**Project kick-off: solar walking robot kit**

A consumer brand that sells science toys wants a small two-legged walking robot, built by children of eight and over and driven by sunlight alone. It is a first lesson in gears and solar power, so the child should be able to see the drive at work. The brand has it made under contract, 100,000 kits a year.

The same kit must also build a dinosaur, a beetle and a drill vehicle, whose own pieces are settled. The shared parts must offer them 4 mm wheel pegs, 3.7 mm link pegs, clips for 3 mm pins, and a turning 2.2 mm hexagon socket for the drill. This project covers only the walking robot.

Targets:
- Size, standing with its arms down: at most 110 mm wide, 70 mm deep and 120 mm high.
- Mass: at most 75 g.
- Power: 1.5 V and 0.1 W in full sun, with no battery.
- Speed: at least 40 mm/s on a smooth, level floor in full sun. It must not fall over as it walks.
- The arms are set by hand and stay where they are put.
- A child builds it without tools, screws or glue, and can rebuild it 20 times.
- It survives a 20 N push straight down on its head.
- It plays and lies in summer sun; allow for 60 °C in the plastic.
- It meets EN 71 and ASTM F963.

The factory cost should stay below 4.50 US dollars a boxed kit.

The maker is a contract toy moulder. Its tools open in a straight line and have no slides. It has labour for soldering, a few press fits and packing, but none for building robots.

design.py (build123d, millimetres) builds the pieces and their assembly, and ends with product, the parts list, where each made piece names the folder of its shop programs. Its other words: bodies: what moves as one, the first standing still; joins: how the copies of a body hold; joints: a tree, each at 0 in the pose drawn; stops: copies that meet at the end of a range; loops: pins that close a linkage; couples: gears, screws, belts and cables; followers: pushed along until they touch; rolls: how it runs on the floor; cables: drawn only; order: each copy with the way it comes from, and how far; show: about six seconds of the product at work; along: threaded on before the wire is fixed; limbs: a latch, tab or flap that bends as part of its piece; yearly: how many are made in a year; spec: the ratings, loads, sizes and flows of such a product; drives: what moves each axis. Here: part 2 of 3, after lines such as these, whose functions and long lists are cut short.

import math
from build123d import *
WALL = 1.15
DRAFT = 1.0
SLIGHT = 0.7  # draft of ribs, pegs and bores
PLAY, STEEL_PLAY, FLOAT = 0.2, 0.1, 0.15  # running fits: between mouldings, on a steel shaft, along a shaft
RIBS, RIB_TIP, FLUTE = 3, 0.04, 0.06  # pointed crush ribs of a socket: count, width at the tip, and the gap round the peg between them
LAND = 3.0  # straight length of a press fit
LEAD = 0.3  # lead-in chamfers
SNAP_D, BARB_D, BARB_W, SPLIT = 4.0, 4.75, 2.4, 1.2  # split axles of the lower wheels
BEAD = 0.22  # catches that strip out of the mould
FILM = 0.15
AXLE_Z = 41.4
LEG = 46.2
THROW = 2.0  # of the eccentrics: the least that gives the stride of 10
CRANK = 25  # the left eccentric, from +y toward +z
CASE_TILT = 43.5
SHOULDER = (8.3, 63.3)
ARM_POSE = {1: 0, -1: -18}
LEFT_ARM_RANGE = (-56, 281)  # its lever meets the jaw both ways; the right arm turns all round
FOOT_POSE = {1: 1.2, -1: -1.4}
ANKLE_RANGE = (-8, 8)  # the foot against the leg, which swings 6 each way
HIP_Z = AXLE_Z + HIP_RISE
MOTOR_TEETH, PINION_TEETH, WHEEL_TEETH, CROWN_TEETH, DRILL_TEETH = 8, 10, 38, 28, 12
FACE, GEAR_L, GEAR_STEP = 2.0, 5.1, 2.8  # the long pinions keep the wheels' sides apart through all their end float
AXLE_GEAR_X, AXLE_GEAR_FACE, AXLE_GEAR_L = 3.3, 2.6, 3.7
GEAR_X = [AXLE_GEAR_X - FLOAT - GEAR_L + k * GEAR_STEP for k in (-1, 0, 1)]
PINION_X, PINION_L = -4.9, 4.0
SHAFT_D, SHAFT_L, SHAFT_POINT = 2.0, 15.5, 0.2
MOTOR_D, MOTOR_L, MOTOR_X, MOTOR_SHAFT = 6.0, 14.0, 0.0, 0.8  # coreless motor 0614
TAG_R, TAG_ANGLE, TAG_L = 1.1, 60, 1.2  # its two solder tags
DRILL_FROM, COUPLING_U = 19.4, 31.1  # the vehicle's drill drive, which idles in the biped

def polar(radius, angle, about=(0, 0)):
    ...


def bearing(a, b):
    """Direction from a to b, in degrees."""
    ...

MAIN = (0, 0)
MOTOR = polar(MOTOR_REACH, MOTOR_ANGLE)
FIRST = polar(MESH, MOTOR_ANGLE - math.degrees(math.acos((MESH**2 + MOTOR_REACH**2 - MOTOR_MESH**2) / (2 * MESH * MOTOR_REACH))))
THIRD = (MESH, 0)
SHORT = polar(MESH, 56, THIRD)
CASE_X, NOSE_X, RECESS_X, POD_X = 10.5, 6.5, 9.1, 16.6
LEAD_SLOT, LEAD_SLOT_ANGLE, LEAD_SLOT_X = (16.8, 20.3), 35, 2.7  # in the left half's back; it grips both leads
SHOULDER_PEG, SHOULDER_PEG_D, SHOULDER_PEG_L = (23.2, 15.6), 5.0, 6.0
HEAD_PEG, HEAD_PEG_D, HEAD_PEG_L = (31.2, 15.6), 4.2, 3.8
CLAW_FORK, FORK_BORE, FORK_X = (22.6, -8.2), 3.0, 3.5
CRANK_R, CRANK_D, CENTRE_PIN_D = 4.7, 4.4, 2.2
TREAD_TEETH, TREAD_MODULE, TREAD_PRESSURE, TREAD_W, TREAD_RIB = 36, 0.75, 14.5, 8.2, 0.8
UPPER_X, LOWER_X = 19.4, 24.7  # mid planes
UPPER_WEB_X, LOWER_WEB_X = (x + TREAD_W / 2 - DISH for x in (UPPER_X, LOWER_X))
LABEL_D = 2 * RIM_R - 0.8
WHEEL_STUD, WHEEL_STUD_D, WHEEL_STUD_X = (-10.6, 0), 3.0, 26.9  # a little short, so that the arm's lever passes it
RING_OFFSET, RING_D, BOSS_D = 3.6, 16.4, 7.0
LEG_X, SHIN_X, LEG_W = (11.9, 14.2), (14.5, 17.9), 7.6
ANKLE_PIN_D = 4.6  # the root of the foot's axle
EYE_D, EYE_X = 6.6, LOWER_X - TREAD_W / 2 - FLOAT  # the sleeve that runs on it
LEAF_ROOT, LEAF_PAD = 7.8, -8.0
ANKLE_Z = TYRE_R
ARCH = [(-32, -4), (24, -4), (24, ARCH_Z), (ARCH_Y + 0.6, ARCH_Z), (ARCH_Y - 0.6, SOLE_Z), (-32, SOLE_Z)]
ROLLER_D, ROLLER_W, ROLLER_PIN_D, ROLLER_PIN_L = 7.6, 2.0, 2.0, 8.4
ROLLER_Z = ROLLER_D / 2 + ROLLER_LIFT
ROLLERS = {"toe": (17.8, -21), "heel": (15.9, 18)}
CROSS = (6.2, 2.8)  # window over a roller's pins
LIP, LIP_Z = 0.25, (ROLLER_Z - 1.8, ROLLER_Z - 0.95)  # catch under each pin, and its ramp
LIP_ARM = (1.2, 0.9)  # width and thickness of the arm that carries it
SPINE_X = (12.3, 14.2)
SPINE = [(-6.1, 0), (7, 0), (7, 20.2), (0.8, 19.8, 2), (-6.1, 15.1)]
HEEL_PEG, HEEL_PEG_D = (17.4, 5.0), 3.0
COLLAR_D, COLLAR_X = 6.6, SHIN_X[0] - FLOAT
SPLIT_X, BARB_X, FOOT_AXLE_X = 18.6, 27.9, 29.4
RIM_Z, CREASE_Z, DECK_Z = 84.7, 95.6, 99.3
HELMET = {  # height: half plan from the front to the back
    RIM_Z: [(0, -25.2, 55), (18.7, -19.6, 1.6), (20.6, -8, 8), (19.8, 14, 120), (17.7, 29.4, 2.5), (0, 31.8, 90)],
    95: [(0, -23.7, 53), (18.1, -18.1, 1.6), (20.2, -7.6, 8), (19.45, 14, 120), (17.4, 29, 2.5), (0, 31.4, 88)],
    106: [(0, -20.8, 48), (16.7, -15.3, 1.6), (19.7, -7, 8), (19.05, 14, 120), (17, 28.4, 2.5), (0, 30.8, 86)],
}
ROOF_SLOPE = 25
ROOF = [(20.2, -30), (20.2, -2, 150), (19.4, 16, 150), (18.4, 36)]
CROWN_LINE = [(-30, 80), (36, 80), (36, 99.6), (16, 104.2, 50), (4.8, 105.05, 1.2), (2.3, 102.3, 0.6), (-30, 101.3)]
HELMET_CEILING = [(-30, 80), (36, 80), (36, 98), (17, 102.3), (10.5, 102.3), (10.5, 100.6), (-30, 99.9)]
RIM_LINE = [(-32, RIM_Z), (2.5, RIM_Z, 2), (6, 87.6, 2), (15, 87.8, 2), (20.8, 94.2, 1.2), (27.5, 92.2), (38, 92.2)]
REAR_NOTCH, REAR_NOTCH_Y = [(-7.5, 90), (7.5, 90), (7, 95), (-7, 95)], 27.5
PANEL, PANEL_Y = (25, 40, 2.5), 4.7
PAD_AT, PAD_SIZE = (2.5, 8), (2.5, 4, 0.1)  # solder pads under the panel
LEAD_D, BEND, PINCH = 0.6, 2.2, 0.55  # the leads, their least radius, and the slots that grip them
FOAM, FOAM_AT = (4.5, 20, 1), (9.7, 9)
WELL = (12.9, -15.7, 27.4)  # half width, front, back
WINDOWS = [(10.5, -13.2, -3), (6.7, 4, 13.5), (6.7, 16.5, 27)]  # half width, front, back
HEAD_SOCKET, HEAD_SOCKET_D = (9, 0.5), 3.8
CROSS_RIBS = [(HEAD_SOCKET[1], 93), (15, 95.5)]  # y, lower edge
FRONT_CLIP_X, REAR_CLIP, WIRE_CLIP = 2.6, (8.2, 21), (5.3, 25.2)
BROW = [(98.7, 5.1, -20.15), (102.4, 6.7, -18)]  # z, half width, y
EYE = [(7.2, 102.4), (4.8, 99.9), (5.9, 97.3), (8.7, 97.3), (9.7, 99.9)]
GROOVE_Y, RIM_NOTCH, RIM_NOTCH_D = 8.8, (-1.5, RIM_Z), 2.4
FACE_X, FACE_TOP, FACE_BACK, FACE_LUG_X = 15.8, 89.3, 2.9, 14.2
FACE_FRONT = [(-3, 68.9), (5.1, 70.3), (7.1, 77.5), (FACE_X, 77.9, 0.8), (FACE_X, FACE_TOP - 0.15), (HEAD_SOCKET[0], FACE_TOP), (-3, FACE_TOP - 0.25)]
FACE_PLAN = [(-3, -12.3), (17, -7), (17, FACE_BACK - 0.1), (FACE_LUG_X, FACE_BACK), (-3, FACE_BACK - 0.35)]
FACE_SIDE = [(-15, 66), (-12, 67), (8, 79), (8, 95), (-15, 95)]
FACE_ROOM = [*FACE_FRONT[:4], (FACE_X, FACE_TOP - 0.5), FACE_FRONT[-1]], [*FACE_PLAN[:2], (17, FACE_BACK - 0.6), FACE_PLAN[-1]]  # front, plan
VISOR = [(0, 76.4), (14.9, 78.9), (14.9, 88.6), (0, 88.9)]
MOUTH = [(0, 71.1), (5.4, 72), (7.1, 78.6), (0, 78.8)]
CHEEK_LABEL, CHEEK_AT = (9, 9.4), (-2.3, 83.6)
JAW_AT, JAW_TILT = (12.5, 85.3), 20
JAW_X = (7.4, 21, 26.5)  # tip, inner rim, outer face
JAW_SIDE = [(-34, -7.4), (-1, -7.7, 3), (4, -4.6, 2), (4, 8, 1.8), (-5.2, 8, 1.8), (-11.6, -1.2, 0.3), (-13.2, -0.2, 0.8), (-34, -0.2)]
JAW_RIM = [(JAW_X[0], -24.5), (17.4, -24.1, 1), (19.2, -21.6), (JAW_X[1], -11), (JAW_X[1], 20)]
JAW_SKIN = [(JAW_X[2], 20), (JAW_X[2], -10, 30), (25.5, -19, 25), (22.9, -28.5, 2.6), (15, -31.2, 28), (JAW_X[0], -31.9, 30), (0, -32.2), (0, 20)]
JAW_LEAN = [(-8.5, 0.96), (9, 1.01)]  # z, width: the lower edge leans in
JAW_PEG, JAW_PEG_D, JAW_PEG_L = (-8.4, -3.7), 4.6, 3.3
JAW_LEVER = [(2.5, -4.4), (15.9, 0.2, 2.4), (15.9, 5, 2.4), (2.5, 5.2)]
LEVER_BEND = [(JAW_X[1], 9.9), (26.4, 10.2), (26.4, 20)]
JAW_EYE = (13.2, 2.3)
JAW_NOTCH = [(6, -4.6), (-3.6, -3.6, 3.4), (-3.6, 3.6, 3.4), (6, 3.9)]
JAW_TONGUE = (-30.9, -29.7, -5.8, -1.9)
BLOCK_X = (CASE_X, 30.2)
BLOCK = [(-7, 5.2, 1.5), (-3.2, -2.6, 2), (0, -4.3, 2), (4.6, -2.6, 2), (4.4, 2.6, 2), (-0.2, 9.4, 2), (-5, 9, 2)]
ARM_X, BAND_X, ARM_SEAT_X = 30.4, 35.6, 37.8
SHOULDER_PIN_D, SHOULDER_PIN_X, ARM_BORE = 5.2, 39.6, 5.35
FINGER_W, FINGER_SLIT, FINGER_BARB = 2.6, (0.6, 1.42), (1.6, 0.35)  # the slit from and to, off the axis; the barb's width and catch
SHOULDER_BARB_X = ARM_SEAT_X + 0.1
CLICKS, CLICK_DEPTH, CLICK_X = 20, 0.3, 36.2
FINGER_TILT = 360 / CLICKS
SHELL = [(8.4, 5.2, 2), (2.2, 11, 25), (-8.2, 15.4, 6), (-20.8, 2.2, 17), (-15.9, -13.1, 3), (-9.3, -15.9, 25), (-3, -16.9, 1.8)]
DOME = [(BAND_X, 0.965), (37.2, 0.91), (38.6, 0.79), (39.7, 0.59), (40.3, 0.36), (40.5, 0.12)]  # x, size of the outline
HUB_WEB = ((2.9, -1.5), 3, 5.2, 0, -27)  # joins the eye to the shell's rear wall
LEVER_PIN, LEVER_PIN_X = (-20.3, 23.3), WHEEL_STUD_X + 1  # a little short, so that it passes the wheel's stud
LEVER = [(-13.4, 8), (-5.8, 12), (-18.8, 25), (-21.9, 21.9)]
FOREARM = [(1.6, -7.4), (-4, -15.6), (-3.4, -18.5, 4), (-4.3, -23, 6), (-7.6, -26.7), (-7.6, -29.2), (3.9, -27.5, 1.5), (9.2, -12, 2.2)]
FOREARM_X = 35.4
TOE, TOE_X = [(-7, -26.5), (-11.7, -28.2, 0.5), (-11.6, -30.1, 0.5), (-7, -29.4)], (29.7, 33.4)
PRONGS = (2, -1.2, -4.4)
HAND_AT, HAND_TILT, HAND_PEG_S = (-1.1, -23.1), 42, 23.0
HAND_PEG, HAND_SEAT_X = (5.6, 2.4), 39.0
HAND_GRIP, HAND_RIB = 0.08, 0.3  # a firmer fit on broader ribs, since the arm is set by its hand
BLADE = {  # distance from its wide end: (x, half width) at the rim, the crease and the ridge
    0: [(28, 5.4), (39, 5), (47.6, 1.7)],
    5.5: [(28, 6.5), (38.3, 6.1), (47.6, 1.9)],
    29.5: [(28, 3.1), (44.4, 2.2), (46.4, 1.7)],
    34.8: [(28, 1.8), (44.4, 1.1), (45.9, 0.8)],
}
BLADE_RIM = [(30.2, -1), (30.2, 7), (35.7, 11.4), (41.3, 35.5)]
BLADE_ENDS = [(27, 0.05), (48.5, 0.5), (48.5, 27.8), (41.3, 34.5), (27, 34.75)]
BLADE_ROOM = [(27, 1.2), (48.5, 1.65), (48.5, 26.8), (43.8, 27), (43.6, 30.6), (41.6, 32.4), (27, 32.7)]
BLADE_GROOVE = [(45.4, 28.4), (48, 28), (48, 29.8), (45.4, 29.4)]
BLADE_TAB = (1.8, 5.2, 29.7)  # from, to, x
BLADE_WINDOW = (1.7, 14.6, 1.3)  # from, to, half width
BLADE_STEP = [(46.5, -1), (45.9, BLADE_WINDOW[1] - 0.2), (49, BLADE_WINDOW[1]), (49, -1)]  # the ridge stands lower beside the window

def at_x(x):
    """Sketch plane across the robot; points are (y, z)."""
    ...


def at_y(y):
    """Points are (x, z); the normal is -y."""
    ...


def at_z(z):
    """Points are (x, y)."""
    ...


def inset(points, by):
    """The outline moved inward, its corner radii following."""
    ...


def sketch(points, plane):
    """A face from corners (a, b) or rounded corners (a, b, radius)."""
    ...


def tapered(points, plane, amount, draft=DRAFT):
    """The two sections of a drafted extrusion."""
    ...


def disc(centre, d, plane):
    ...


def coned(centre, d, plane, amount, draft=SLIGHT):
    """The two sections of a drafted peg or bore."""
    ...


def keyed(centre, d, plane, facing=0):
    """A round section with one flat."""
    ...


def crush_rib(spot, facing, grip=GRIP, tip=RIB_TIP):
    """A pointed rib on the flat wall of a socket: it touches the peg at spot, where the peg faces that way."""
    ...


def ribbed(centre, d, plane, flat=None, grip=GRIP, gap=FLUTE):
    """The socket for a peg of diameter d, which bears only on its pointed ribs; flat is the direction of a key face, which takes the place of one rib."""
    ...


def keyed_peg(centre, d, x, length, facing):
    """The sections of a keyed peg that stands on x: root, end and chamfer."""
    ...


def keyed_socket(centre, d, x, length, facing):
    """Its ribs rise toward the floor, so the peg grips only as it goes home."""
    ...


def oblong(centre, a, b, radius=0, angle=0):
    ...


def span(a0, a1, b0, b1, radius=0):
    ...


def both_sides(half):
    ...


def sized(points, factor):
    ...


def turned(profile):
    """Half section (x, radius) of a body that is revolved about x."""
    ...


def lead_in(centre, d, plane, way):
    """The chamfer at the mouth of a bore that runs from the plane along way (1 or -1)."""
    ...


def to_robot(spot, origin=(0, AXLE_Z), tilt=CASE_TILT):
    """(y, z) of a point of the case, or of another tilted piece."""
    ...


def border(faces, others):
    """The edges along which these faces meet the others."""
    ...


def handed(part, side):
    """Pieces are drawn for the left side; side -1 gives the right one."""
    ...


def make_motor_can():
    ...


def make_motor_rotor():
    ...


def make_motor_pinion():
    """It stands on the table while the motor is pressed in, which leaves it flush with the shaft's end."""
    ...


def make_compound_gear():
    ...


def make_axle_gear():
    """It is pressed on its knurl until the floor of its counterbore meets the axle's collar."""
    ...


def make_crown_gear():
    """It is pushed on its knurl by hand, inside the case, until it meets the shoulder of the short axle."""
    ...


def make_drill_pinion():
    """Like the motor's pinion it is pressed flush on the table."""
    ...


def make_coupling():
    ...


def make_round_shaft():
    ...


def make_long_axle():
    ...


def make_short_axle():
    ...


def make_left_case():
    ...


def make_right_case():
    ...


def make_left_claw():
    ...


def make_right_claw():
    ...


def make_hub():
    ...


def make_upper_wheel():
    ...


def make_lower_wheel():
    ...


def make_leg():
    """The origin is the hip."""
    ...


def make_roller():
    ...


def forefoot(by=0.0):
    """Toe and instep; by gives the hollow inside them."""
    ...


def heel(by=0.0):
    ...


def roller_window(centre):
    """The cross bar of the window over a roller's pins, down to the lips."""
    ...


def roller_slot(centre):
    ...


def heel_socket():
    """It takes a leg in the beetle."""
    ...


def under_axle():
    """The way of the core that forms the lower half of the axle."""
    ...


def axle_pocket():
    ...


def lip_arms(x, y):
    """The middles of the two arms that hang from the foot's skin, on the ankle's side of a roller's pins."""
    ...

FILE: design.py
def foot(side):
    ankle, bore = (0, ANKLE_Z), (ROLLER_PIN_D + PLAY) / 2
    with BuildPart() as hollow:
        add([forefoot(WALL), heel(WALL)])
        for x, y in ROLLERS.values():
            toward, end, inside = -math.copysign(1, y), ROLLER_PIN_L / 2 + 1.3, CROSS[0] / 2 + 0.15
            cradle = both_sides([(end, -2.7), (end, 2.7), (inside, 2.7), (inside, -0.5)])
            loft(tapered([(x + a, y + toward * b) for a, b in cradle], at_z(14), LIP_Z[0] - 14, SLIGHT), mode=Mode.SUBTRACT)
            for arm in lip_arms(x, y):
                loft(tapered(oblong(arm, *LIP_ARM), at_z(LIP_Z[0]), 12, -0.55), mode=Mode.SUBTRACT)
    with BuildPart() as piece:
        add([forefoot(), heel(), spine()])
        extrude(sketch(ARCH, at_x(5)), 25, mode=Mode.SUBTRACT)
        add(hollow.part, mode=Mode.SUBTRACT)
        loft(heel_socket(), mode=Mode.SUBTRACT)

        # each roller's pins bear in a cradle, and snap up past the lips of two free arms
        for x, y in ROLLERS.values():
            toward, end = -math.copysign(1, y), ROLLER_PIN_L / 2 + 0.2
            loft(roller_slot((x, y)), mode=Mode.SUBTRACT)
            extrude(disc((y, ROLLER_Z), 2 * bore, at_x(x)), end, both=True, mode=Mode.SUBTRACT)
            extrude(sketch(span(x - end, x + end, y - bore, y + bore), at_z(LIP_Z[0])), ROLLER_Z - LIP_Z[0], mode=Mode.SUBTRACT)
            loft(roller_window((x, y)), mode=Mode.SUBTRACT)
            tip, root = y + toward * (ROLLER_PIN_D - LIP - bore), y + toward * CROSS[1] / 2
            for across, _ in lip_arms(x, y):
                extrude(sketch([(root, LIP_Z[0]), (root, LIP_Z[1]), (tip, LIP_Z[1]), (tip, LIP_Z[1] - 0.2)], at_x(across)), LIP_ARM[0] / 2, both=True)

        # split axle for the leg's eye and the lower wheel
        loft(under_axle(), mode=Mode.SUBTRACT)
        add(Pos(0, *ankle) * split_axle())
        loft(axle_pocket(), mode=Mode.SUBTRACT)
        revolve(Pos(0, *HEEL_PEG) * turned([(11, 0), (11, HEEL_PEG_D / 2), (8, HEEL_PEG_D / 2, 0.5), (8, 0)]), Axis((0, *HEEL_PEG), (1, 0, 0)))
    return handed(piece.part, side)


def split_axle():
    """The leg's eye slides over it freely. Its long prongs bend 0.33 to let the wheel on; the barbs slope behind, so a pull takes it off again."""
    r, root = SNAP_D / 2, ANKLE_PIN_D / 2
    with BuildPart() as axle:
        revolve(turned([(BARB_X, 0), (BARB_X, r), (BARB_X + 0.2, BARB_D / 2), (BARB_X + 0.4, BARB_D / 2), (FOOT_AXLE_X, r - LEAD), (FOOT_AXLE_X, 0)]), Axis.X)
        extrude(sketch(oblong(MAIN, 6, BARB_W), at_x(BARB_X)), 2, mode=Mode.INTERSECT)
        revolve(turned([(13.3, 0), (13.3, COLLAR_D / 2), (COLLAR_X, COLLAR_D / 2), (COLLAR_X, root), (EYE_X - 0.1, root), (EYE_X + 0.2, r), (FOOT_AXLE_X - 0.8, r), (FOOT_AXLE_X, r - LEAD - 0.1), (FOOT_AXLE_X, 0)]), Axis.X)
        for way in (1, -1):
            loft(tapered(span(SPLIT_X, 31, -SPLIT / 2, SPLIT / 2, SPLIT / 2 - 0.05), at_z(0), 3 * way, -DRAFT), mode=Mode.SUBTRACT)
    return axle.part


def spine():
    """The wall that joins the instep to the heel and carries the axle."""
    with BuildPart() as body:
        loft(tapered(span(*SPINE_X, -6, 6), at_z(0), 21, 0.55))
        extrude(sketch(SPINE, at_x(10)), 6, mode=Mode.INTERSECT)
    return body.part


def make_left_foot():
    return foot(1)


def make_right_foot():
    return foot(-1)


# ================================================================ head
def helmet_body(by=0.0):
    """The helmet's outside; by gives the hollow inside it."""
    roof = inset(both_sides(ROOF), by * 1.1)
    lean = math.tan(math.radians(ROOF_SLOPE))
    with BuildPart() as body:
        loft([sketch(inset(both_sides(plan), by), at_z(z)) for z, plan in HELMET.items()])
        loft([sketch([(x - math.copysign(lean, x) * (z - CREASE_Z), y, r) for x, y, r in roof], at_z(z)) for z in (RIM_Z - 1, 107)], mode=Mode.INTERSECT)
    return body.part


def make_helmet():
    half, front, back = WELL
    under = DECK_Z - WALL
    with BuildPart() as hollow:
        add(helmet_body(WALL))
        extrude(sketch(HELMET_CEILING, at_x(0)), 25, both=True, mode=Mode.INTERSECT)
        loft(tapered(span(-half - WALL - 0.1, half + WALL + 0.1, -40, 40), at_z(103), under - 103), mode=Mode.SUBTRACT)
        for y, z in CROSS_RIBS:
            loft(tapered(span(-25, 25, y - 0.65, y + 0.65), at_z(103), z - 103, SLIGHT), mode=Mode.SUBTRACT)
    with BuildPart() as helmet:
        add(helmet_body())
        extrude(sketch(CROWN_LINE, at_x(0)), 25, both=True, mode=Mode.INTERSECT)
        fillet(border([f for f in helmet.faces() if f.normal_at().Z > 0.6], [f for f in helmet.faces() if 0 < f.normal_at().Z < 0.6]), 0.5)
        extrude(sketch([*RIM_LINE, (38, 80), (-32, 80)], at_x(0)), 25, both=True, mode=Mode.SUBTRACT)
        extrude(disc(RIM_NOTCH, RIM_NOTCH_D, at_x(0)), 25, both=True, mode=Mode.SUBTRACT)
        add(hollow.part, mode=Mode.SUBTRACT)
        extrude(sketch(REAR_NOTCH, at_y(REAR_NOTCH_Y)), -6, mode=Mode.SUBTRACT)

        # well for the 40 x 25 panel, with windows in its deck
        loft(tapered(span(-half, half, front, back, 0.6), at_z(DECK_Z), 8, -2), mode=Mode.SUBTRACT)
        for x, y0, y1 in WINDOWS:
            extrude(sketch(span(-x, x, y0, y1, 1), at_z(DECK_Z)), -WALL - 0.1, mode=Mode.SUBTRACT)

        # brow facet, eyes and the seam down each cheek
        loft([sketch(span(-w, w, -26, y), at_z(z)) for z, w, y in BROW], mode=Mode.SUBTRACT)
        lean = math.tan(math.radians(ROOF_SLOPE))
        for way in (1, -1):
            eye = Face(Wire.make_polygon([(way * (19.5 - lean * (z - CREASE_Z) - 0.045 * (y - 7)), y, z) for y, z in EYE]))
            for out in ((0, 0, 1), (way, 0, 0)):
                extrude(eye, 6, dir=out, mode=Mode.SUBTRACT)
            loft([sketch(span(way * x, way * 23, GROOVE_Y - w, GROOVE_Y + w), at_z(z)) for z, x, w in ((86, 19.7, 0.35), (97.4, 19.25, 0.7))], mode=Mode.SUBTRACT)

            # sockets for the face, beaded clips for the other models' mounts, and a clip that grips each lead
            socket = (way * HEAD_SOCKET[0], HEAD_SOCKET[1])
            loft(coned(socket, HEAD_SOCKET_D + 2.6, at_z(under + 0.3), FACE_TOP - under - 0.3))
            extrude(ribbed(socket, HEAD_SOCKET_D, at_z(FACE_TOP)), LAND, mode=Mode.SUBTRACT)
            loft(coned(socket, HEAD_SOCKET_D - 0.2, at_z(FACE_TOP + LAND), under - FACE_TOP - LAND), mode=Mode.SUBTRACT)
            loft(lead_in(socket, HEAD_SOCKET_D, at_z(FACE_TOP), 1), mode=Mode.SUBTRACT)
            loft(tapered(oblong((way * FRONT_CLIP_X, HEAD_SOCKET[1]), 1.6, 4, 0.4), at_z(under + 0.3), -7.5))
            post = FRONT_CLIP_X - 0.6
            extrude(sketch([(way * x, under - z) for x, z in ((post, 5.4), (post - BEAD - 0.08, 6.1), (post, 6.9))], at_y(HEAD_SOCKET[1])), 1.4, both=True)
            loft(tapered(oblong((way * REAR_CLIP[0], REAR_CLIP[1]), 1.7, 6.4, 0.4), at_z(under + 0.3), -7.3))
            jaws = both_sides([(1.7, 90.9), (1.45 - BEAD, 92), (1.45, 92.7), (1.4, 94.9, 1.2)])
            extrude(sketch([(REAR_CLIP[1] + a, *b) for a, *b in jaws], at_x(way * REAR_CLIP[0])), 1.5, both=True, mode=Mode.SUBTRACT)
            x, y = WIRE_CLIP
            extrude(sketch(span(way * (x - 1.5), way * 7, y - 2, y + 1.9), at_z(DECK_Z)), -WALL)
            mouth = both_sides([(PINCH / 2, y + 0.5), (PINCH / 2, y - 1.3), (0.55, y - 2.1)])
            extrude(sketch([(way * x + a, b) for a, b in mouth], at_z(DECK_Z)), -WALL, mode=Mode.SUBTRACT)
    return helmet.part


def make_solar_panel():
    with BuildPart() as panel:
        extrude(sketch(oblong(MAIN, *PANEL[:2], 0.5), at_z(0)), 1.2)
        loft([sketch(oblong(MAIN, PANEL[0] - by, PANEL[1] - by, r), at_z(z)) for z, by, r in ((1.2, 0, 0.5), (2, 1.8, 1), (PANEL[2], 5.5, 2))])
        for way in (1, -1):
            extrude(sketch(oblong((way * PAD_AT[0], PAD_AT[1] - PANEL_Y), *PAD_SIZE[:2]), at_z(0)), -PAD_SIZE[2])
    return panel.part


def make_foam_strip():
    with BuildPart() as strip:
        extrude(sketch(oblong(MAIN, *FOAM[:2], 0.5), at_z(0)), FOAM[2])
    return strip.part

def face_body(front, plan, by=0.0):
    with BuildPart() as body:
        extrude(sketch(inset(front, by), at_y(0)), 20, both=True)
        extrude(sketch(inset(plan, by), at_z(60)), 40, mode=Mode.INTERSECT)
        loft(tapered(inset(FACE_SIDE, by), at_x(0), 17), mode=Mode.INTERSECT)
    return body.part


def face_half(side):
    socket, peg = to_robot(HEAD_PEG), to_robot(JAW_PEG, JAW_AT, JAW_TILT)
    with BuildPart() as relief:
        (x0, y0), (x1, y1) = FACE_PLAN[:2]
        for outline, proud in ((VISOR, 0.7), (MOUTH, 0.35)):  # both stand out with a bevelled rim
            top = [(x if spot[0] else 0, z) for spot, (x, z, _) in zip(outline, inset(outline, 0.9 * (proud + 0.2)))]
            loft([Face(Wire.make_polygon([(x, y0 + (y1 - y0) * (x - x0) / (x1 - x0) - out, z) for x, z in points])) for points, out in ((outline, -0.2), (top, proud))])
    with BuildPart() as face:
        add([face_body(FACE_FRONT, FACE_PLAN), relief.part])
        add(face_body(*FACE_ROOM, WALL), mode=Mode.SUBTRACT)
        # a lug reaches back to the keyed peg of the case
        lug = [(2, 78.6), (3, 78.4), (3, 75.7, 1.5), (8, 75.7), (socket[0], socket[1] - 4.6, 2.6), (socket[0] + 4.6, socket[1], 2.6), (7, 87.8), (2, 87.8)]
        extrude(sketch(lug, at_x(FACE_LUG_X)), FACE_X - FACE_LUG_X)
        loft(coned(socket, HEAD_PEG_D + 2.5, at_x(FACE_LUG_X), CASE_X - FACE_LUG_X))
        loft(keyed_socket(socket, HEAD_PEG_D, CASE_X, HEAD_PEG_L, 90 + CASE_TILT), mode=Mode.SUBTRACT)
        loft(lead_in(socket, HEAD_PEG_D, at_x(CASE_X), 1), mode=Mode.SUBTRACT)
        # pegs for the jaw and the helmet
        loft(coned(peg, JAW_PEG_D + 1.1, at_x(FACE_X - 0.5), JAW_X[1] - FACE_X + 0.5))
        loft(keyed_peg(peg, JAW_PEG_D, JAW_X[1], JAW_PEG_L, 90 + JAW_TILT), ruled=True)
        loft(coned(peg, 2.8, at_x(FACE_LUG_X), JAW_X[1] - WALL - FACE_LUG_X), mode=Mode.SUBTRACT)
        extrude(disc(HEAD_SOCKET, HEAD_SOCKET_D, at_z(FACE_TOP - 0.5)), LAND + 0.2)
        loft([disc(HEAD_SOCKET, d, at_z(FACE_TOP + z)) for z, d in ((LAND - 0.3, HEAD_SOCKET_D), (LAND + 0.2, HEAD_SOCKET_D - 0.8))])
    return handed(face.part, side)


def make_left_face():
    return face_half(1)


def make_right_face():
    return face_half(-1)


def jaw_skin(by=0.0):
    return [sketch([(x * width, y, r) for x, y, r in inset(JAW_SKIN, by)], at_z(z)) for z, width in JAW_LEAN]


def jaw(side):
    tip, rim, skin = JAW_X
    with BuildPart() as hollow:
        loft(tapered(inset(JAW_SIDE, WALL), at_x(tip), skin - tip, SLIGHT))
        loft(jaw_skin(WALL), mode=Mode.INTERSECT)
        extrude(sketch([(tip - 1, -25.5), (skin, -25.9), (skin, -24), (tip - 1, -24.4)], at_z(0)), 10, both=True, mode=Mode.SUBTRACT)
        if side < 0:
            loft(tapered(inset(JAW_NOTCH, -1.2), at_x(skin), -8), mode=Mode.SUBTRACT)
    with BuildPart() as piece:
        loft(tapered(JAW_SIDE, at_x(tip), skin - tip, SLIGHT))
        loft(jaw_skin(), mode=Mode.INTERSECT)
        outer = [f for f in piece.faces() if f.normal_at().X > 0.03]
        fillet(border(outer, [f for f in piece.faces() if abs(f.normal_at().X) < 0.03]), 0.6)
        extrude(sketch([(0, -24.5), *JAW_RIM, (0, 20)], at_z(0)), 10, both=True, mode=Mode.SUBTRACT)
        add(hollow.part, mode=Mode.SUBTRACT)
        loft(coned(JAW_PEG, JAW_PEG_D + 2.4, at_x(skin - 1), rim - skin + 1))
        if side > 0:
            # pivot boss and lever, which work the jaw in the dinosaur
            loft(coned(MAIN, 7.4, at_x(skin - 1), rim - skin + 1))
            extrude(disc(MAIN, 7.2, at_x(skin - 1)), 3.1)
            loft(coned(MAIN, 5.1, at_x(skin + 2.1), rim - skin - 2.1), mode=Mode.SUBTRACT)
            add(jaw_lever())
        else:
            loft(tapered(JAW_NOTCH, at_x(skin), rim - skin), mode=Mode.SUBTRACT)
            loft(tapered(span(*JAW_TONGUE), at_x(14.6), tip - 16.6, 0.55))  # tongue that enters the other half
        loft(keyed_socket(JAW_PEG, JAW_PEG_D, rim, JAW_PEG_L, 90), mode=Mode.SUBTRACT)
        loft(lead_in(JAW_PEG, JAW_PEG_D, at_x(rim), 1), mode=Mode.SUBTRACT)
    return handed(piece.part, side)


def jaw_lever():
    with BuildPart() as body:
        loft(tapered(JAW_LEVER, at_x(JAW_X[1]), 7.2, SLIGHT))
        extrude(sketch([(JAW_X[1], 3.2), *LEVER_BEND, (28.2, 20), (28.2, 8.5), (23.2, 8.2), (23.2, 3.2)], at_z(0)), 10, both=True, mode=Mode.INTERSECT)
        extrude(disc(JAW_EYE, 3, at_x(26)), 3, mode=Mode.SUBTRACT)
    return body.part


def make_left_jaw():
    return jaw(1)


def make_right_jaw():
    return jaw(-1)


# ================================================================ shoulders, arms, hands
def barb_way():
    """The sections of the core's blade, which reaches the back of the barb through a window and narrows toward it."""
    width, rise = FINGER_BARB
    top = ARM_BORE / 2 + rise + 0.6
    return [sketch(span(-width / 2 - more, width / 2 + more, 2, top + more), at_x(x)) for x, more in ((BLOCK_X[1] - WALL, 0.5), (SHOULDER_BARB_X + 0.2, 0.05))]


def shoulder_pin():
    r, root, tip = SHOULDER_PIN_D / 2, BLOCK_X[1], SHOULDER_PIN_X
    width, rise = FINGER_BARB
    point = ARM_BORE / 2 + CLICK_DEPTH - 0.03
    with BuildPart() as pin:
        revolve(turned([(SHOULDER_BARB_X, 0), (SHOULDER_BARB_X, r), (SHOULDER_BARB_X + 0.2, ARM_BORE / 2 + rise), (SHOULDER_BARB_X + 0.4, ARM_BORE / 2 + rise), (tip, r - 0.35), (tip, 0)]), Axis.X)
        extrude(sketch(span(-width / 2, width / 2, 0, 4), at_x(SHOULDER_BARB_X)), 2, mode=Mode.INTERSECT)
        revolve(turned([(root - WALL, 0), (root - WALL, r + 0.04), (tip - 1, r - 0.06), (tip, r - 0.45), (tip, 0)]), Axis.X)
        extrude(sketch(both_sides([(0, point), (0.6, point - 0.6)]), at_x(CLICK_X + 0.3)), SHOULDER_BARB_X - CLICK_X)
        low, high = FINGER_SLIT
        extrude(sketch([(root, low + 0.05, 0.35), (tip + 1, low - 0.08), (tip + 1, high + 0.08), (root, high - 0.05, 0.35)], at_y(0)), 3, both=True, mode=Mode.SUBTRACT)
        for way in (1, -1):
            loft(tapered(span(way * FINGER_W / 2, way * 4, (low + high) / 2, 4), at_x(root), tip - root, -0.55), mode=Mode.SUBTRACT)
    return pin.part


def shoulder(side):
    """The origin is the shoulder axis, and z points through the finger."""
    inner, outer = BLOCK_X
    y, z = to_robot(SHOULDER_PEG)
    socket, key = to_robot((y - SHOULDER[0], z - SHOULDER[1]), MAIN, -FINGER_TILT), 90 + CASE_TILT - FINGER_TILT
    outline = [(*to_robot(p[:2], MAIN, -FINGER_TILT), p[2]) for p in BLOCK]
    half = FINGER_BARB[0] / 2 + 0.5
    with BuildPart() as block:
        loft(tapered(outline, at_x(inner), outer - inner, SLIGHT))
        fillet(block.faces().sort_by(Axis.X)[-1].edges(), 0.5)
        loft(tapered(inset(outline, WALL), at_x(inner), outer - WALL - inner, SLIGHT), mode=Mode.SUBTRACT)
        loft(coned(socket, SHOULDER_PEG_D + 2.5, at_x(outer - 1), inner - outer + 1, 0.55))
        loft(keyed_socket(socket, SHOULDER_PEG_D, inner, SHOULDER_PEG_L, key), mode=Mode.SUBTRACT)
        loft([keyed(socket, SHOULDER_PEG_D - less, at_x(x), key) for x, less in ((inner + SHOULDER_PEG_L + 0.2, 0.4), (outer - WALL, 0.8))], mode=Mode.SUBTRACT)
        loft(lead_in(socket, SHOULDER_PEG_D, at_x(inner), 1), mode=Mode.SUBTRACT)
        loft(tapered(span(-half, half, 1, socket[1]), at_x(outer - WALL), inner - outer + WALL, -0.55), mode=Mode.SUBTRACT)
        loft(barb_way(), mode=Mode.SUBTRACT)
        add(shoulder_pin())
    return handed(block.part, side)


def make_left_shoulder():
    return shoulder(1)


def make_right_shoulder():
    return shoulder(-1)


def shell(by=0.0):
    """The domed shoulder shell; by gives the hollow inside it."""
    outline = inset(SHELL, by)
    with BuildPart() as body:
        loft([sketch(outline, at_x(ARM_X)), sketch(sized(outline, DOME[0][1]), at_x(BAND_X - by))])
        loft([sketch(sized(outline, size), at_x(x - by)) for x, size in DOME])
    return body.part


def arm(side):
    """The origin is the shoulder axis."""
    with BuildPart() as hollow:
        add(shell(WALL))
        revolve(turned([(ARM_X - 1, 0), (ARM_X - 1, 3.9), (35.6, 4.05), (36.4, 4.6), (41, 4.8), (41, 0)]), Axis.X, mode=Mode.SUBTRACT)
        loft(tapered(oblong(*HUB_WEB), at_x(ARM_X), 9, -SLIGHT), mode=Mode.SUBTRACT)
    with BuildPart() as piece:
        add(shell())
        add(lever())
        revolve(Pos(0, *LEVER_PIN) * turned([(LEVER_PIN_X, 0), (LEVER_PIN_X, 2.5, 0.3), (ARM_X, 2.6), (34.3, 2.5, 0.3), (34.3, 1.6), (37.4, 1.55, 0.4), (37.4, 0)]), Axis((0, *LEVER_PIN), (1, 0, 0)))
        loft(coned(LEVER_PIN, 3, at_x(LEVER_PIN_X), 33 - LEVER_PIN_X), mode=Mode.SUBTRACT)
        add(forearm())
        add(hollow.part, mode=Mode.SUBTRACT)
        # the outer end of the eye is fluted, so the arm stays where it is set
        extrude(disc(MAIN, ARM_BORE, at_x(ARM_X)), ARM_SEAT_X - ARM_X, mode=Mode.SUBTRACT)
        flutes = [polar(ARM_BORE / 2 + depth, 90 + (k + half) * 360 / CLICKS) for k in range(CLICKS) for half, depth in ((0, CLICK_DEPTH), (0.5, -0.12))]
        extrude(sketch(flutes, at_x(CLICK_X)), ARM_SEAT_X - CLICK_X, mode=Mode.SUBTRACT)
        loft(lead_in(MAIN, ARM_BORE, at_x(ARM_X), 1), mode=Mode.SUBTRACT)
        loft(coned(MAIN, 6.6, at_x(ARM_SEAT_X), 6, -DRAFT), mode=Mode.SUBTRACT)
    return handed(piece.part, side)


def lever():
    """It works the jaw in the dinosaur."""
    with BuildPart() as body:
        loft(tapered(LEVER, at_x(ARM_X), 3.4))
        fillet(body.faces().sort_by(Axis.X)[-1].edges().sort_by(SortBy.LENGTH)[-2:], 0.5)
    return body.part


def forearm():
    """The dinosaur's shin, with its toe, the prongs for its foot frame and the peg for a blade."""
    with BuildPart() as body:
        loft(tapered(FOREARM, at_x(ARM_X), FOREARM_X - ARM_X))
        chamfer(body.faces().sort_by(Axis.X)[-1].edges(), 0.5)
        loft(tapered([(2.6, -10.6), (-1.9, -18.2), (-3, -23.4), (-5.2, -26.6), (-5.2, -27.5), (2.9, -26.4), (7.4, -12.8)], at_x(ARM_X), FOREARM_X - 1.7 - ARM_X), mode=Mode.SUBTRACT)
        for x in TOE_X:
            loft(tapered(TOE, at_x(ARM_X), x - ARM_X))
        for y in PRONGS:
            extrude(sketch(oblong((y, -28.5 + 0.15 * y), 1.6, 2.6, 0.3, 8), at_x(ARM_X)), 2.6)
        loft(tapered(oblong(HAND_AT, HAND_PEG[0] + 1.2, HAND_PEG[1] + 1, 0.4, HAND_TILT), at_x(FOREARM_X - 0.6), HAND_SEAT_X - FOREARM_X + 0.6))
        extrude(sketch(oblong(HAND_AT, *HAND_PEG, 0.5, HAND_TILT), at_x(HAND_SEAT_X)), LAND - 0.4)
        loft(tapered(oblong(HAND_AT, *HAND_PEG, 0.5, HAND_TILT), at_x(HAND_SEAT_X + LAND - 0.4), 0.4, 30))
    return body.part


def make_left_arm():
    return arm(1)


def make_right_arm():
    return arm(-1)


def blade_body(by=0.0):
    def section(s, rows):
        half = [(x - by * (k == 2), max(w - by * (1, 1, 0.6)[k], 0.5)) for k, (x, w) in enumerate(rows)]
        return sketch(half + [(x, -w) for x, w in half[::-1]], at_y(s))

    with BuildPart() as body:
        loft([section(s, rows) for s, rows in BLADE.items()], ruled=True)
        extrude(sketch(BLADE_ROOM if by else BLADE_ENDS, at_z(0)), 10, both=True, mode=Mode.INTERSECT)
    return body.part


def blade_window():
    s0, s1, half = BLADE_WINDOW
    return tapered(span(s0, s1, -half, half), at_x(44.8), 3)


def blade_notch():
    """It takes the core of the vehicle's drill."""
    return tapered(span(-20, 2.2, -2.7, 2.7), at_x(29), 6, 3)


def make_blade():
    """y runs from its wide end to its tip."""
    peg = (HAND_PEG_S, 0)
    rim = [BLADE_RIM[0], (BLADE_RIM[0][0], BLADE_TAB[0] - 0.3), (BLADE_TAB[2], BLADE_TAB[0]), (BLADE_TAB[2], BLADE_TAB[1]), (BLADE_RIM[0][0], BLADE_TAB[1] + 0.3), *BLADE_RIM[1:]]
    with BuildPart() as hollow:
        add(blade_body(WALL))
        loft(tapered(oblong(peg, HAND_PEG[0] + 2.6, 10), at_x(48), HAND_SEAT_X - 48), mode=Mode.SUBTRACT)
    with BuildPart() as blade:
        add(blade_body())
        end = blade.faces().sort_by(Axis.Y)[0]
        fillet([edge for edge in end.edges() if abs(edge.center().Z) > 1], 0.5)
        extrude(sketch([*rim, (25, 35.5), (25, -1)], at_z(0)), 10, both=True, mode=Mode.SUBTRACT)
        add(hollow.part, mode=Mode.SUBTRACT)
        loft(blade_notch(), mode=Mode.SUBTRACT)
        loft(blade_window(), mode=Mode.SUBTRACT)
        for outline in (BLADE_GROOVE, BLADE_STEP):
            extrude(sketch(outline, at_z(0)), 4, both=True, mode=Mode.SUBTRACT)
        # the peg lies between the socket's ends, and bears on two crush ribs in each side
        a, b = HAND_PEG[0] / 2, HAND_PEG[1] / 2
        wall = [(a, b + FLUTE), *[p for along in (a - 1, 1 - a) for p in crush_rib((along, b), 90, HAND_GRIP, HAND_RIB)], (-a, b + FLUTE)]
        extrude(sketch([to_robot(p, peg, turn) for turn in (0, 180) for p in wall], at_x(HAND_SEAT_X)), LAND, mode=Mode.SUBTRACT)
        loft(tapered(oblong(peg, HAND_PEG[0], HAND_PEG[1] - HAND_GRIP, 0.5), at_x(HAND_SEAT_X + LAND), 2.4, 3), mode=Mode.SUBTRACT)
    return blade.part


def label(outline, holes=()):
    with BuildPart() as film:
        extrude(outline, FILM)
        for hole in holes:
            extrude(hole, FILM, mode=Mode.SUBTRACT)
    return film.part


def make_wheel_label():
    return label(disc(MAIN, LABEL_D, at_z(0)), [disc(MAIN, 8.2, at_z(0))])


def make_crescent_label():
    return label(disc(MAIN, LABEL_D, at_z(0)), [disc((RING_OFFSET, 0), RING_D + 0.4, at_z(0)), sketch(span(1.5, 12, -12, 12), at_z(0)), disc(WHEEL_STUD, WHEEL_STUD_D + 0.4, at_z(0))])


def make_hub_label():
    return label(disc((RING_OFFSET, 0), RING_D - 2.4, at_z(0)), [sketch(span(CRANK_R - BOSS_D / 2 - 0.2, 16, -BOSS_D / 2 - 0.2, BOSS_D / 2 + 0.2, BOSS_D / 2), at_z(0))])


def make_cheek_label():
    return label(sketch(oblong(MAIN, *CHEEK_LABEL, 0.8), at_z(0)))


def meshed(turn, teeth, at, other_teeth, other_at):
    """The angle at which a gear meshes with one that stands at turn."""
    line = bearing(at, other_at)
    return line + 180 + 180 / other_teeth + (line - turn) * teeth / other_teeth


MAIN_TURN = CRANK - CASE_TILT
THIRD_TURN = meshed(MAIN_TURN, WHEEL_TEETH, MAIN, PINION_TEETH, THIRD)
SHORT_TURN = meshed(THIRD_TURN, PINION_TEETH, THIRD, WHEEL_TEETH, SHORT)
SECOND_TURN = meshed(THIRD_TURN, WHEEL_TEETH, THIRD, PINION_TEETH, MAIN)
FIRST_TURN = meshed(SECOND_TURN, WHEEL_TEETH, MAIN, PINION_TEETH, FIRST)
MOTOR_TURN = meshed(FIRST_TURN, WHEEL_TEETH, FIRST, MOTOR_TEETH, MOTOR)
DRILL_TURN = 180 / DRILL_TEETH + SHORT_TURN * CROWN_TEETH / DRILL_TEETH
SIDES = {1: "left", -1: "right"}
LEG_ANGLE = {s: bearing((0, HIP_Z), polar(s * THROW, CRANK, (0, AXLE_Z))) + 90 for s in SIDES}
ANKLE = {s: polar(LEG, LEG_ANGLE[s] - 90, (0, HIP_Z)) for s in SIDES}
LOWER_TURN = {s: meshed(CRANK, TREAD_TEETH, (0, AXLE_Z), TREAD_TEETH, ANKLE[s]) for s in SIDES}


def place(spot, angle=0, x=0):
    """At (y, z), turned about x."""
    return Location((x, *spot), (angle, 0, 0))


CASE_AT = place((0, AXLE_Z), CASE_TILT)
DRILL_AT = CASE_AT * Location((0, 0, SHORT[1]), (0, 0, 90)) * Rot(DRILL_TURN, 0, 0)
FLIP = {1: Location(), -1: Location((0, 0, 0), (0, 0, 180))}
UPPER_AT = {s: place((0, AXLE_Z), CRANK) * FLIP[s] for s in SIDES}
LOWER_AT = {s: place(ANKLE[s], LOWER_TURN[s]) * FLIP[s] for s in SIDES}
FOOT_AT = {s: place(ANKLE[s], FOOT_POSE[s]) * Pos(0, 0, -ANKLE_Z) for s in SIDES}
ARM_AT = {s: place(SHOULDER, ARM_POSE[s]) for s in SIDES}
HAND_ON = {s: ARM_AT[s] * place(HAND_AT, HAND_TILT) * Location((0, -HAND_PEG_S, 0), (0, 90 - 90 * s, 0)) for s in SIDES}

if __name__ == "__main__":
    compound, axle_gear, shaft, roller = make_compound_gear(), make_axle_gear(), make_round_shaft(), make_roller()
    hub, upper, lower, leg, blade, foam = make_hub(), make_upper_wheel(), make_lower_wheel(), make_leg(), make_blade(), make_foam_strip()
    wheel_label, crescent_label, hub_label, cheek_label = make_wheel_label(), make_crescent_label(), make_hub_label(), make_cheek_label()
    assembly = Compound(children=[
        CASE_AT * make_left_case(),  # Left case-1
        CASE_AT * make_right_case(),  # Right case-1
        CASE_AT * place(MOTOR, 0, MOTOR_X) * make_motor_can(),  # Motor can-1
        CASE_AT * place(MOTOR, 0, MOTOR_X) * make_motor_rotor(),  # Motor rotor-1
        CASE_AT * place(MOTOR, MOTOR_TURN, PINION_X) * make_motor_pinion(),  # Motor pinion-1
        *[CASE_AT * place(spot, turn, x) * compound for spot, turn, x in zip((FIRST, MAIN, THIRD), (FIRST_TURN, SECOND_TURN, THIRD_TURN), GEAR_X)],  # Compound gear
        *[CASE_AT * place(spot, 0, -SHAFT_L / 2) * shaft for spot in (FIRST, THIRD)],  # Round shaft
        DRILL_AT * Pos(DRILL_FROM, 0, 0) * shaft,  # Round shaft-3
        CASE_AT * place(MAIN, MAIN_TURN) * make_long_axle(),  # Long axle-1
        CASE_AT * place(SHORT, SHORT_TURN) * make_short_axle(),  # Short axle-1
        *[CASE_AT * place(spot, turn, AXLE_GEAR_X) * axle_gear for spot, turn in ((MAIN, MAIN_TURN), (SHORT, SHORT_TURN))],  # Axle gear
        CASE_AT * place(SHORT, SHORT_TURN) * make_crown_gear(),  # Crown gear-1
        DRILL_AT * Pos(DRILL_FROM, 0, 0) * make_drill_pinion(),  # Drill pinion-1
        DRILL_AT * Pos(COUPLING_U, 0, 0) * make_coupling(),  # Coupling-1
        CASE_AT * place(CLAW_FORK) * make_left_claw(),  # Left claw-1
        CASE_AT * place(CLAW_FORK) * make_right_claw(),  # Right claw-1
        *[UPPER_AT[s] * hub for s in SIDES],  # Hub
        *[UPPER_AT[s] * upper for s in SIDES],  # Upper wheel
        *[place((0, HIP_Z), LEG_ANGLE[s]) * FLIP[s] * leg for s in SIDES],  # Leg
        *[LOWER_AT[s] * lower for s in SIDES],  # Lower wheel
        FOOT_AT[1] * make_left_foot(),  # Left foot-1
        FOOT_AT[-1] * make_right_foot(),  # Right foot-1
        *[FOOT_AT[s] * Pos(s * x, y, ROLLER_Z) * roller for s in SIDES for x, y in ROLLERS.values()],  # Roller
        Location() * make_left_face(),  # Left face-1
        Location() * make_right_face(),  # Right face-1
        Location() * make_helmet(),  # Helmet-1
        *[Pos(s * FOAM_AT[0], FOAM_AT[1], DECK_Z) * foam for s in SIDES],  # Foam strip
        Pos(0, PANEL_Y, DECK_Z + FOAM[2]) * make_solar_panel(),  # Solar panel-1
        place(JAW_AT, JAW_TILT) * make_left_jaw(),  # Left jaw-1
        place(JAW_AT, JAW_TILT) * make_right_jaw(),  # Right jaw-1
        place(SHOULDER, FINGER_TILT) * make_left_shoulder(),  # Left shoulder-1
        place(SHOULDER, FINGER_TILT) * make_right_shoulder(),  # Right shoulder-1
        ARM_AT[1] * make_left_arm(),  # Left arm-1
        ARM_AT[-1] * make_right_arm(),  # Right arm-1
        *[HAND_ON[s] * blade for s in SIDES],  # Blade
        *[LOWER_AT[s] * at_x(LOWER_WEB_X).location * wheel_label for s in SIDES],  # Wheel label
        *[UPPER_AT[s] * at_x(UPPER_WEB_X).location * crescent_label for s in SIDES],  # Crescent label
        *[UPPER_AT[s] * at_x(UPPER_WEB_X).location * hub_label for s in SIDES],  # Hub label
        *[place(CHEEK_AT) * FLIP[s] * at_x(FACE_X).location * cheek_label for s in SIDES],  # Cheek label
    ])

# ================================================================ the product
# one smoky resin: it is clear in the case's walls and looks dark in the other pieces
GREEN, SMOKY, SMOKY_THICK = "#a2cf24 plastic", "#46464c clear plastic", "#3c3c40 translucent plastic"


def made(material, finish, *names):
    return {name: {"folder": name.lower().replace(" ", "_"), "material": material, "finish": finish} for name in names}


def hinge(name, on, moves, x, spot, **more):
    return {"name": name, "type": "hinge", "on": on, "moves": moves, "at": [x, *spot], "axis": [1, 0, 0], **more}


def in_case(x, u, v):
    return [x, *to_robot((u, v))]


def put(copies, way, travel):
    return {"put": copies if isinstance(copies, list) else [copies], "from": list(way), "travel": travel}


STAGE = WHEEL_TEETH / PINION_TEETH
ALONG_CASE = [0, *polar(1, CASE_TILT)]
LEFT, RIGHT, UP, DOWN = (1, 0, 0), (-1, 0, 0), (0, 0, 1), (0, 0, -1)
bodies = {
    "frame": ["Left case-1"],
    "main axle": ["Long axle-1", "Axle gear-1"],
    "rotor": ["Motor rotor-1", "Motor pinion-1"],
    **{f"gear {k}": [f"Compound gear-{k}"] for k in (1, 2, 3)},
    "short axle": ["Short axle-1", "Axle gear-2", "Crown gear-1"],
    "drill shaft": ["Round shaft-3", "Drill pinion-1", "Coupling-1"],
}
joints = [
    hinge("crank", "frame", "main axle", 0, to_robot(MAIN)),
    hinge("gear 3", "frame", "gear 3", GEAR_X[2] + GEAR_L / 2, to_robot(THIRD)),
    hinge("gear 2", "frame", "gear 2", GEAR_X[1] + GEAR_L / 2, to_robot(MAIN)),
    hinge("gear 1", "frame", "gear 1", GEAR_X[0] + GEAR_L / 2, to_robot(FIRST)),
    hinge("motor", "frame", "rotor", MOTOR_X + MOTOR_L / 2, to_robot(MOTOR)),
    hinge("short axle", "frame", "short axle", 0, to_robot(SHORT)),
    {"name": "drill", "type": "hinge", "on": "frame", "moves": "drill shaft", "at": in_case(0, DRILL_FROM + SHAFT_L / 2, SHORT[1]), "axis": ALONG_CASE},
]
couples = [
    {"follows": "gear 3", "drive": "crank", "ratio": -STAGE, "between": ["Compound gear-3", "Axle gear-1"]},
    {"follows": "gear 2", "drive": "gear 3", "ratio": -STAGE, "between": ["Compound gear-2", "Compound gear-3"]},
    {"follows": "gear 1", "drive": "gear 2", "ratio": -STAGE, "between": ["Compound gear-1", "Compound gear-2"]},
    {"follows": "motor", "drive": "gear 1", "ratio": -WHEEL_TEETH / MOTOR_TEETH, "between": ["Motor pinion-1", "Compound gear-1"]},
    {"follows": "short axle", "drive": "gear 3", "ratio": -1 / STAGE, "between": ["Axle gear-2", "Compound gear-3"]},
    {"follows": "drill", "drive": "short axle", "ratio": CROWN_TEETH / DRILL_TEETH, "between": ["Drill pinion-1", "Crown gear-1"]},
]
joins = [[a, b, "press"] for a, b in [
    ("Left case-1", "Right case-1"), ("Motor can-1", "Left case-1"), ("Motor pinion-1", "Motor rotor-1"),
    ("Axle gear-1", "Long axle-1"), ("Axle gear-2", "Short axle-1"), ("Crown gear-1", "Short axle-1"),
    ("Drill pinion-1", "Round shaft-3"), ("Coupling-1", "Round shaft-3")]]
loops, limbs, followers, stops, rolling, limb_steps = [], [], [], [], [], []

for k, (s, side) in enumerate(SIDES.items(), 1):
    name, out, inward = side.capitalize(), (s, 0, 0), (-s, 0, 0)
    rollers = {where: f"Roller-{2 * k - 1 + n}" for n, where in enumerate(ROLLERS)}
    upper_labels = [f"Crescent label-{k}", f"Hub label-{k}"]
    bodies["main axle"] += [f"Hub-{k}", f"Upper wheel-{k}", *upper_labels]
    bodies |= {
        f"{side} leg": [f"Leg-{k}"],
        f"{side} foot": [f"{name} foot-1"],
        f"{side} wheel": [f"Lower wheel-{k}", f"Wheel label-{k}"],
        **{f"{side} {where} roller": [copy] for where, copy in rollers.items()},
        f"{side} arm": [f"{name} arm-1", f"Blade-{k}"],
    }
    # The leaves centre each ankle. On the floor the body leans against them; to turn a foot from stop to stop, the robot is picked up
    ankle_range = [LEG_ANGLE[s] - FOOT_POSE[s] + end for end in ANKLE_RANGE]
    arm_range = {"range": [end - ARM_POSE[s] for end in LEFT_ARM_RANGE]} if s > 0 else {}
    joints += [
        hinge(f"{side} hip", "frame", f"{side} leg", s * CASE_X, (0, HIP_Z)),
        hinge(f"{side} ankle", f"{side} leg", f"{side} foot", s * sum(SHIN_X) / 2, ANKLE[s], range=ankle_range, holds_by=[f"Leg-{k}", f"{name} foot-1"], lifted=True),
        hinge(f"{side} wheel", f"{side} foot", f"{side} wheel", s * LOWER_X, ANKLE[s]),
        *[hinge(f"{side} {where} roller", f"{side} foot", f"{side} {where} roller", s * x, to_robot((y, ROLLER_Z - ANKLE_Z), ANKLE[s], FOOT_POSE[s])) for where, (x, y) in ROLLERS.items()],
        hinge(f"{side} shoulder", "frame", f"{side} arm", s * (ARM_X + ARM_SEAT_X) / 2, SHOULDER, holds_by=[f"{name} shoulder-1", f"{name} arm-1"], **arm_range),
    ]
    loops.append({"between": [f"{side} leg", "main axle"], "type": "slot", "at": [s * sum(LEG_X) / 2, *polar(s * THROW, CRANK, (0, AXLE_Z))], "axis": [1, 0, 0], "along": [0, *polar(1, LEG_ANGLE[s] + 90)]})
    rolling += [[f"{side} {where} roller", copy] for where, copy in rollers.items()]
    for way, where in ((s, "rear"), (-s, "front")):
        leaf, root = f"{side} {where} leaf", LEAF_ROOT - 0.5 - LEG
        box = [[SHIN_X[0] - 0.1, min(way * 3.3, way * 6), LEAF_PAD - 1.3 - LEG], [SHIN_X[1] + 0.1, max(way * 3.3, way * 6), root]]
        limbs.append({"name": leaf, "of": f"Leg-{k}", "box": box, "at": [s * sum(SHIN_X) / 2, *to_robot((s * way * 4, root), (0, HIP_Z), LEG_ANGLE[s])], "axis": [-s * way, 0, 0], "range": [0, 4.4]})
        followers.append({"joint": leaf, "between": [leaf, f"{name} foot-1"], "toward": -1})
    box = [[min(s * (ARM_X + 0.2), s * 41), -3, sum(FINGER_SLIT) / 2], [max(s * (ARM_X + 0.2), s * 41), 3, 4]]
    limbs.append({"name": f"{side} finger", "of": f"{name} shoulder-1", "box": box, "at": [s * (ARM_X + 0.2), *to_robot((0, 2), SHOULDER, FINGER_TILT)], "axis": [0, *polar(s, FINGER_TILT)], "range": [0, 3.5]})
    followers.append({"joint": f"{side} finger", "between": [f"{side} finger", f"{name} arm-1"], "toward": -1})
    # The treads mesh 1:1, and the lower wheel is a planet on the swinging leg: no one ratio holds, so its teeth are pushed on
    followers.append({"joint": f"{side} wheel", "between": [f"Lower wheel-{k}", f"Upper wheel-{k}"], "pushed": True})
    stops += [{"joint": f"{side} shoulder", "at": end, "between": [f"{name} arm-1", f"{name} jaw-1"]} for end in arm_range.get("range", [])]
    stops += [{"joint": f"{side} ankle", "at": end, "between": [f"{name} foot-1", f"Leg-{k}"]} for end in ankle_range]
    joins += [[a, b, "press"] for a, b in [
        (f"Hub-{k}", "Long axle-1"), (f"Upper wheel-{k}", f"Hub-{k}"), (f"{name} claw-1", f"{name} case-1"), (f"{name} face-1", f"{name} case-1"),
        ("Helmet-1", f"{name} face-1"), (f"{name} jaw-1", f"{name} face-1"), (f"{name} shoulder-1", f"{name} case-1"), (f"Blade-{k}", f"{name} arm-1")]]
    joins += [[a, b, "glue"] for a, b in [  # all self-adhesive
        (f"Foam strip-{k}", "Helmet-1"), ("Solar panel-1", f"Foam strip-{k}"), (f"Wheel label-{k}", f"Lower wheel-{k}"),
        *[(copy, f"Upper wheel-{k}") for copy in upper_labels], (f"Cheek label-{k}", f"{name} face-1")]]
    joins += [[a, b, "snap"] for a, b in [
        (f"Lower wheel-{k}", f"{name} foot-1"), (f"{name} arm-1", f"{name} shoulder-1"), *[(copy, f"{name} foot-1") for copy in rollers.values()]]]
    square = {"at": [s * SHIN_X[0], *ANKLE[s]], "axis": [1, 0, 0], "angle": FOOT_POSE[s] - LEG_ANGLE[s]}  # the leg goes on square to its foot
    limb_steps += [
        put(f"{name} shoulder-1", out, 15),
        put(f"{name} jaw-1", out, 30),
        {"group": f"{side} leg", "steps": [{"put": [f"{name} foot-1"]}, put(list(rollers.values()), DOWN, 10), {**put(f"Leg-{k}", out, 25), "turn": square}]},
        put(f"@{side} leg", out, 25),
        put(f"Upper wheel-{k}", out, 15),
        put(f"Lower wheel-{k}", out, 15),
        put([*upper_labels, f"Wheel label-{k}"], out, 10),
        {"group": f"{side} arm", "steps": [{"put": [f"{name} arm-1"]}, put(f"Blade-{k}", out, 15)]},
        put(f"@{side} arm", out, 15),
    ]


def lead(s, finish):
    """From a pad under the panel through its clip, round a loop of slack under the helmet, down behind the face,
    through the slot that grips it and along the left half of the case to a tag of the motor."""
    x, y = WIRE_CLIP
    under_pad, back = DECK_Z + FOAM[2] - PAD_SIZE[2] - LEAD_D / 2, MOTOR_X + MOTOR_L
    deep = LEAD_SLOT_X - 0.85 + 0.35 * s
    tag, beside = (polar(off, TAG_ANGLE - 90 * s, MOTOR) for off in (TAG_R, 0.4))
    channel = polar(3.85, TAG_ANGLE, beside)
    slot = [polar(along, LEAD_SLOT_ANGLE, LEAD_SLOT) for along in (1.6, 0, -1.6)]
    way = [
        [s * PAD_AT[0], PAD_AT[1], under_pad], [s * 2.8, 12, under_pad], [s * 3.8, 17, DECK_Z + 0.5], [s * x, y - 5, DECK_Z + 0.6],
        *[[s * x, *polar(BEND, angle, (y - BEND, DECK_Z + 0.6 - BEND))] for angle in (90, 45, 0)], [s * x, y, 93], [s * 5.8, 23, 89.6], [s * 9.5, 18, 89.2],
        *[[s * u, v, 89 - k / 2] for k, (u, v) in enumerate(polar(5, -45 * k, (7, 11.5)) for k in range(9))], [s * 9.5, 7, 83], [0.5 * deep + s * 3, 5.6, 79.5],
        in_case(deep + 0.4 * s, 26, 21.6), *[in_case(deep, u, v) for u, v in ((21.5, 22.1), *slot, (12.5, 19.2), (7.5, 21.1), (4, 21.3))],
        *[in_case(deep + BEND + b, a, channel[1]) for a, b in (polar(BEND, angle, (channel[0] + BEND, 0)) for angle in (-90, -135, -180))],
        *[in_case(at, *polar(radius, TAG_ANGLE, beside)) for at, radius in ((back - 3, 3.85), *[polar(BEND, angle, (back + 1.1 - BEND, 3.85 - BEND)) for angle in (90, 45, 0)])],
        in_case(back + 1.1, *polar(LEAD_D, TAG_ANGLE + 60 * s, tag))]
    runs = [Vector(*b) - Vector(*a) for a, b in zip(way, way[1:])]
    heading = [list((a / a.dot(a) + b / b.dot(b)).normalized()) for a, b in zip(runs[:1] + runs, runs + runs[-1:])]
    return {"d": LEAD_D, "finish": finish, "through": [["frame", spot, toward] for spot, toward in zip(way, heading)]}


def stride(turn, seconds):
    """The robot with its crank turned so far; each foot follows its leg until its toe or heel roller meets the floor."""
    move = {"crank": turn}
    for s, side in SIDES.items():
        leg = bearing((0, HIP_Z), polar(s * THROW, CRANK + turn, (0, AXLE_Z))) + 90
        rock = max(FOOT_POSE[-1], min(FOOT_POSE[1], leg))
        move[f"{side} ankle"] = rock - leg + LEG_ANGLE[s] - FOOT_POSE[s]
    return {"move": move, "seconds": seconds, "steady": True}


def set_arms(left, right):
    """The arms have no drive: a hand clicks them round, to these angles from hanging."""
    return {"move": {"left shoulder": left - ARM_POSE[1], "right shoulder": right - ARM_POSE[-1]}, "seconds": 0.8}


product = {
    "name": "Solar walking robot",
    "yearly": 100000,
    "pieces": {
        **made("ABS", GREEN, "Helmet", "Left jaw", "Right jaw", "Left shoulder", "Right shoulder", "Left arm", "Right arm", "Blade", "Left foot", "Right foot", "Roller", "Left claw", "Right claw", "Coupling"),
        **made("ABS", SMOKY, "Left case", "Right case"),
        **made("ABS", SMOKY_THICK, "Left face", "Right face", "Hub", "Upper wheel", "Lower wheel", "Leg"),
        **made("acetal (POM)", "white plastic", "Motor pinion", "Drill pinion", "Axle gear"),
        **made("acetal (POM)", "#f0b414 plastic", "Compound gear"),
        **made("acetal (POM)", "#d8301c plastic", "Crown gear"),
        **made("cold-heading steel C10C", "nickel", "Round shaft", "Long axle", "Short axle"),
        **made("foam", "white foam", "Foam strip"),
        **made("PVC", GREEN, "Wheel label", "Crescent label", "Hub label", "Cheek label"),
        "Solar panel": {"bought": "solar panel 40 x 25, 1.5 V 70 mA", "finish": "#10142c plastic", "material": "silicon cells in epoxy resin", "grams": 3.4},
        "Motor can": {"bought": "coreless DC motor 0614, 1.5 V 0.1 W", "finish": "nickel", "material": "steel", "grams": 1.7},
        "Motor rotor": {"bought": "coreless DC motor 0614, 1.5 V 0.1 W", "finish": "steel", "material": "steel", "grams": 0.07},
    },
    "bodies": bodies,
    "joins": joins,
    "joints": joints,
    "stops": stops,
    "loops": loops,
    "couples": couples,
    "limbs": limbs,
    "followers": followers,
    # The motor runs free at 12,000 rpm and gives 1.2 mN m an ampere. The panel's 70 mA, less 10 for friction, limit it
    # to 0.07 mN m, which 261:1 at about 60% make 11 mN m. Walking takes about 3.
    "drives": [{"joint": "crank", "by": ["Motor can-1", "Motor rotor-1"], "rated": 0.006, "peak": 0.011, "speed": 275}],
    "rolls": {"along": [0, -1, 0], "wheels": [["left wheel", "Lower wheel-1"], *rolling], "driven_by": "left wheel"},
    # One rail: the panel, 1.5 V and 70 mA in full sun, feeds the motor by a red (+) and a black (-) lead, soldered at both ends.
    # There is no driver, switch or sensor: shade stops the robot.
    "cables": [lead(1, "red plastic"), lead(-1, "black plastic")],
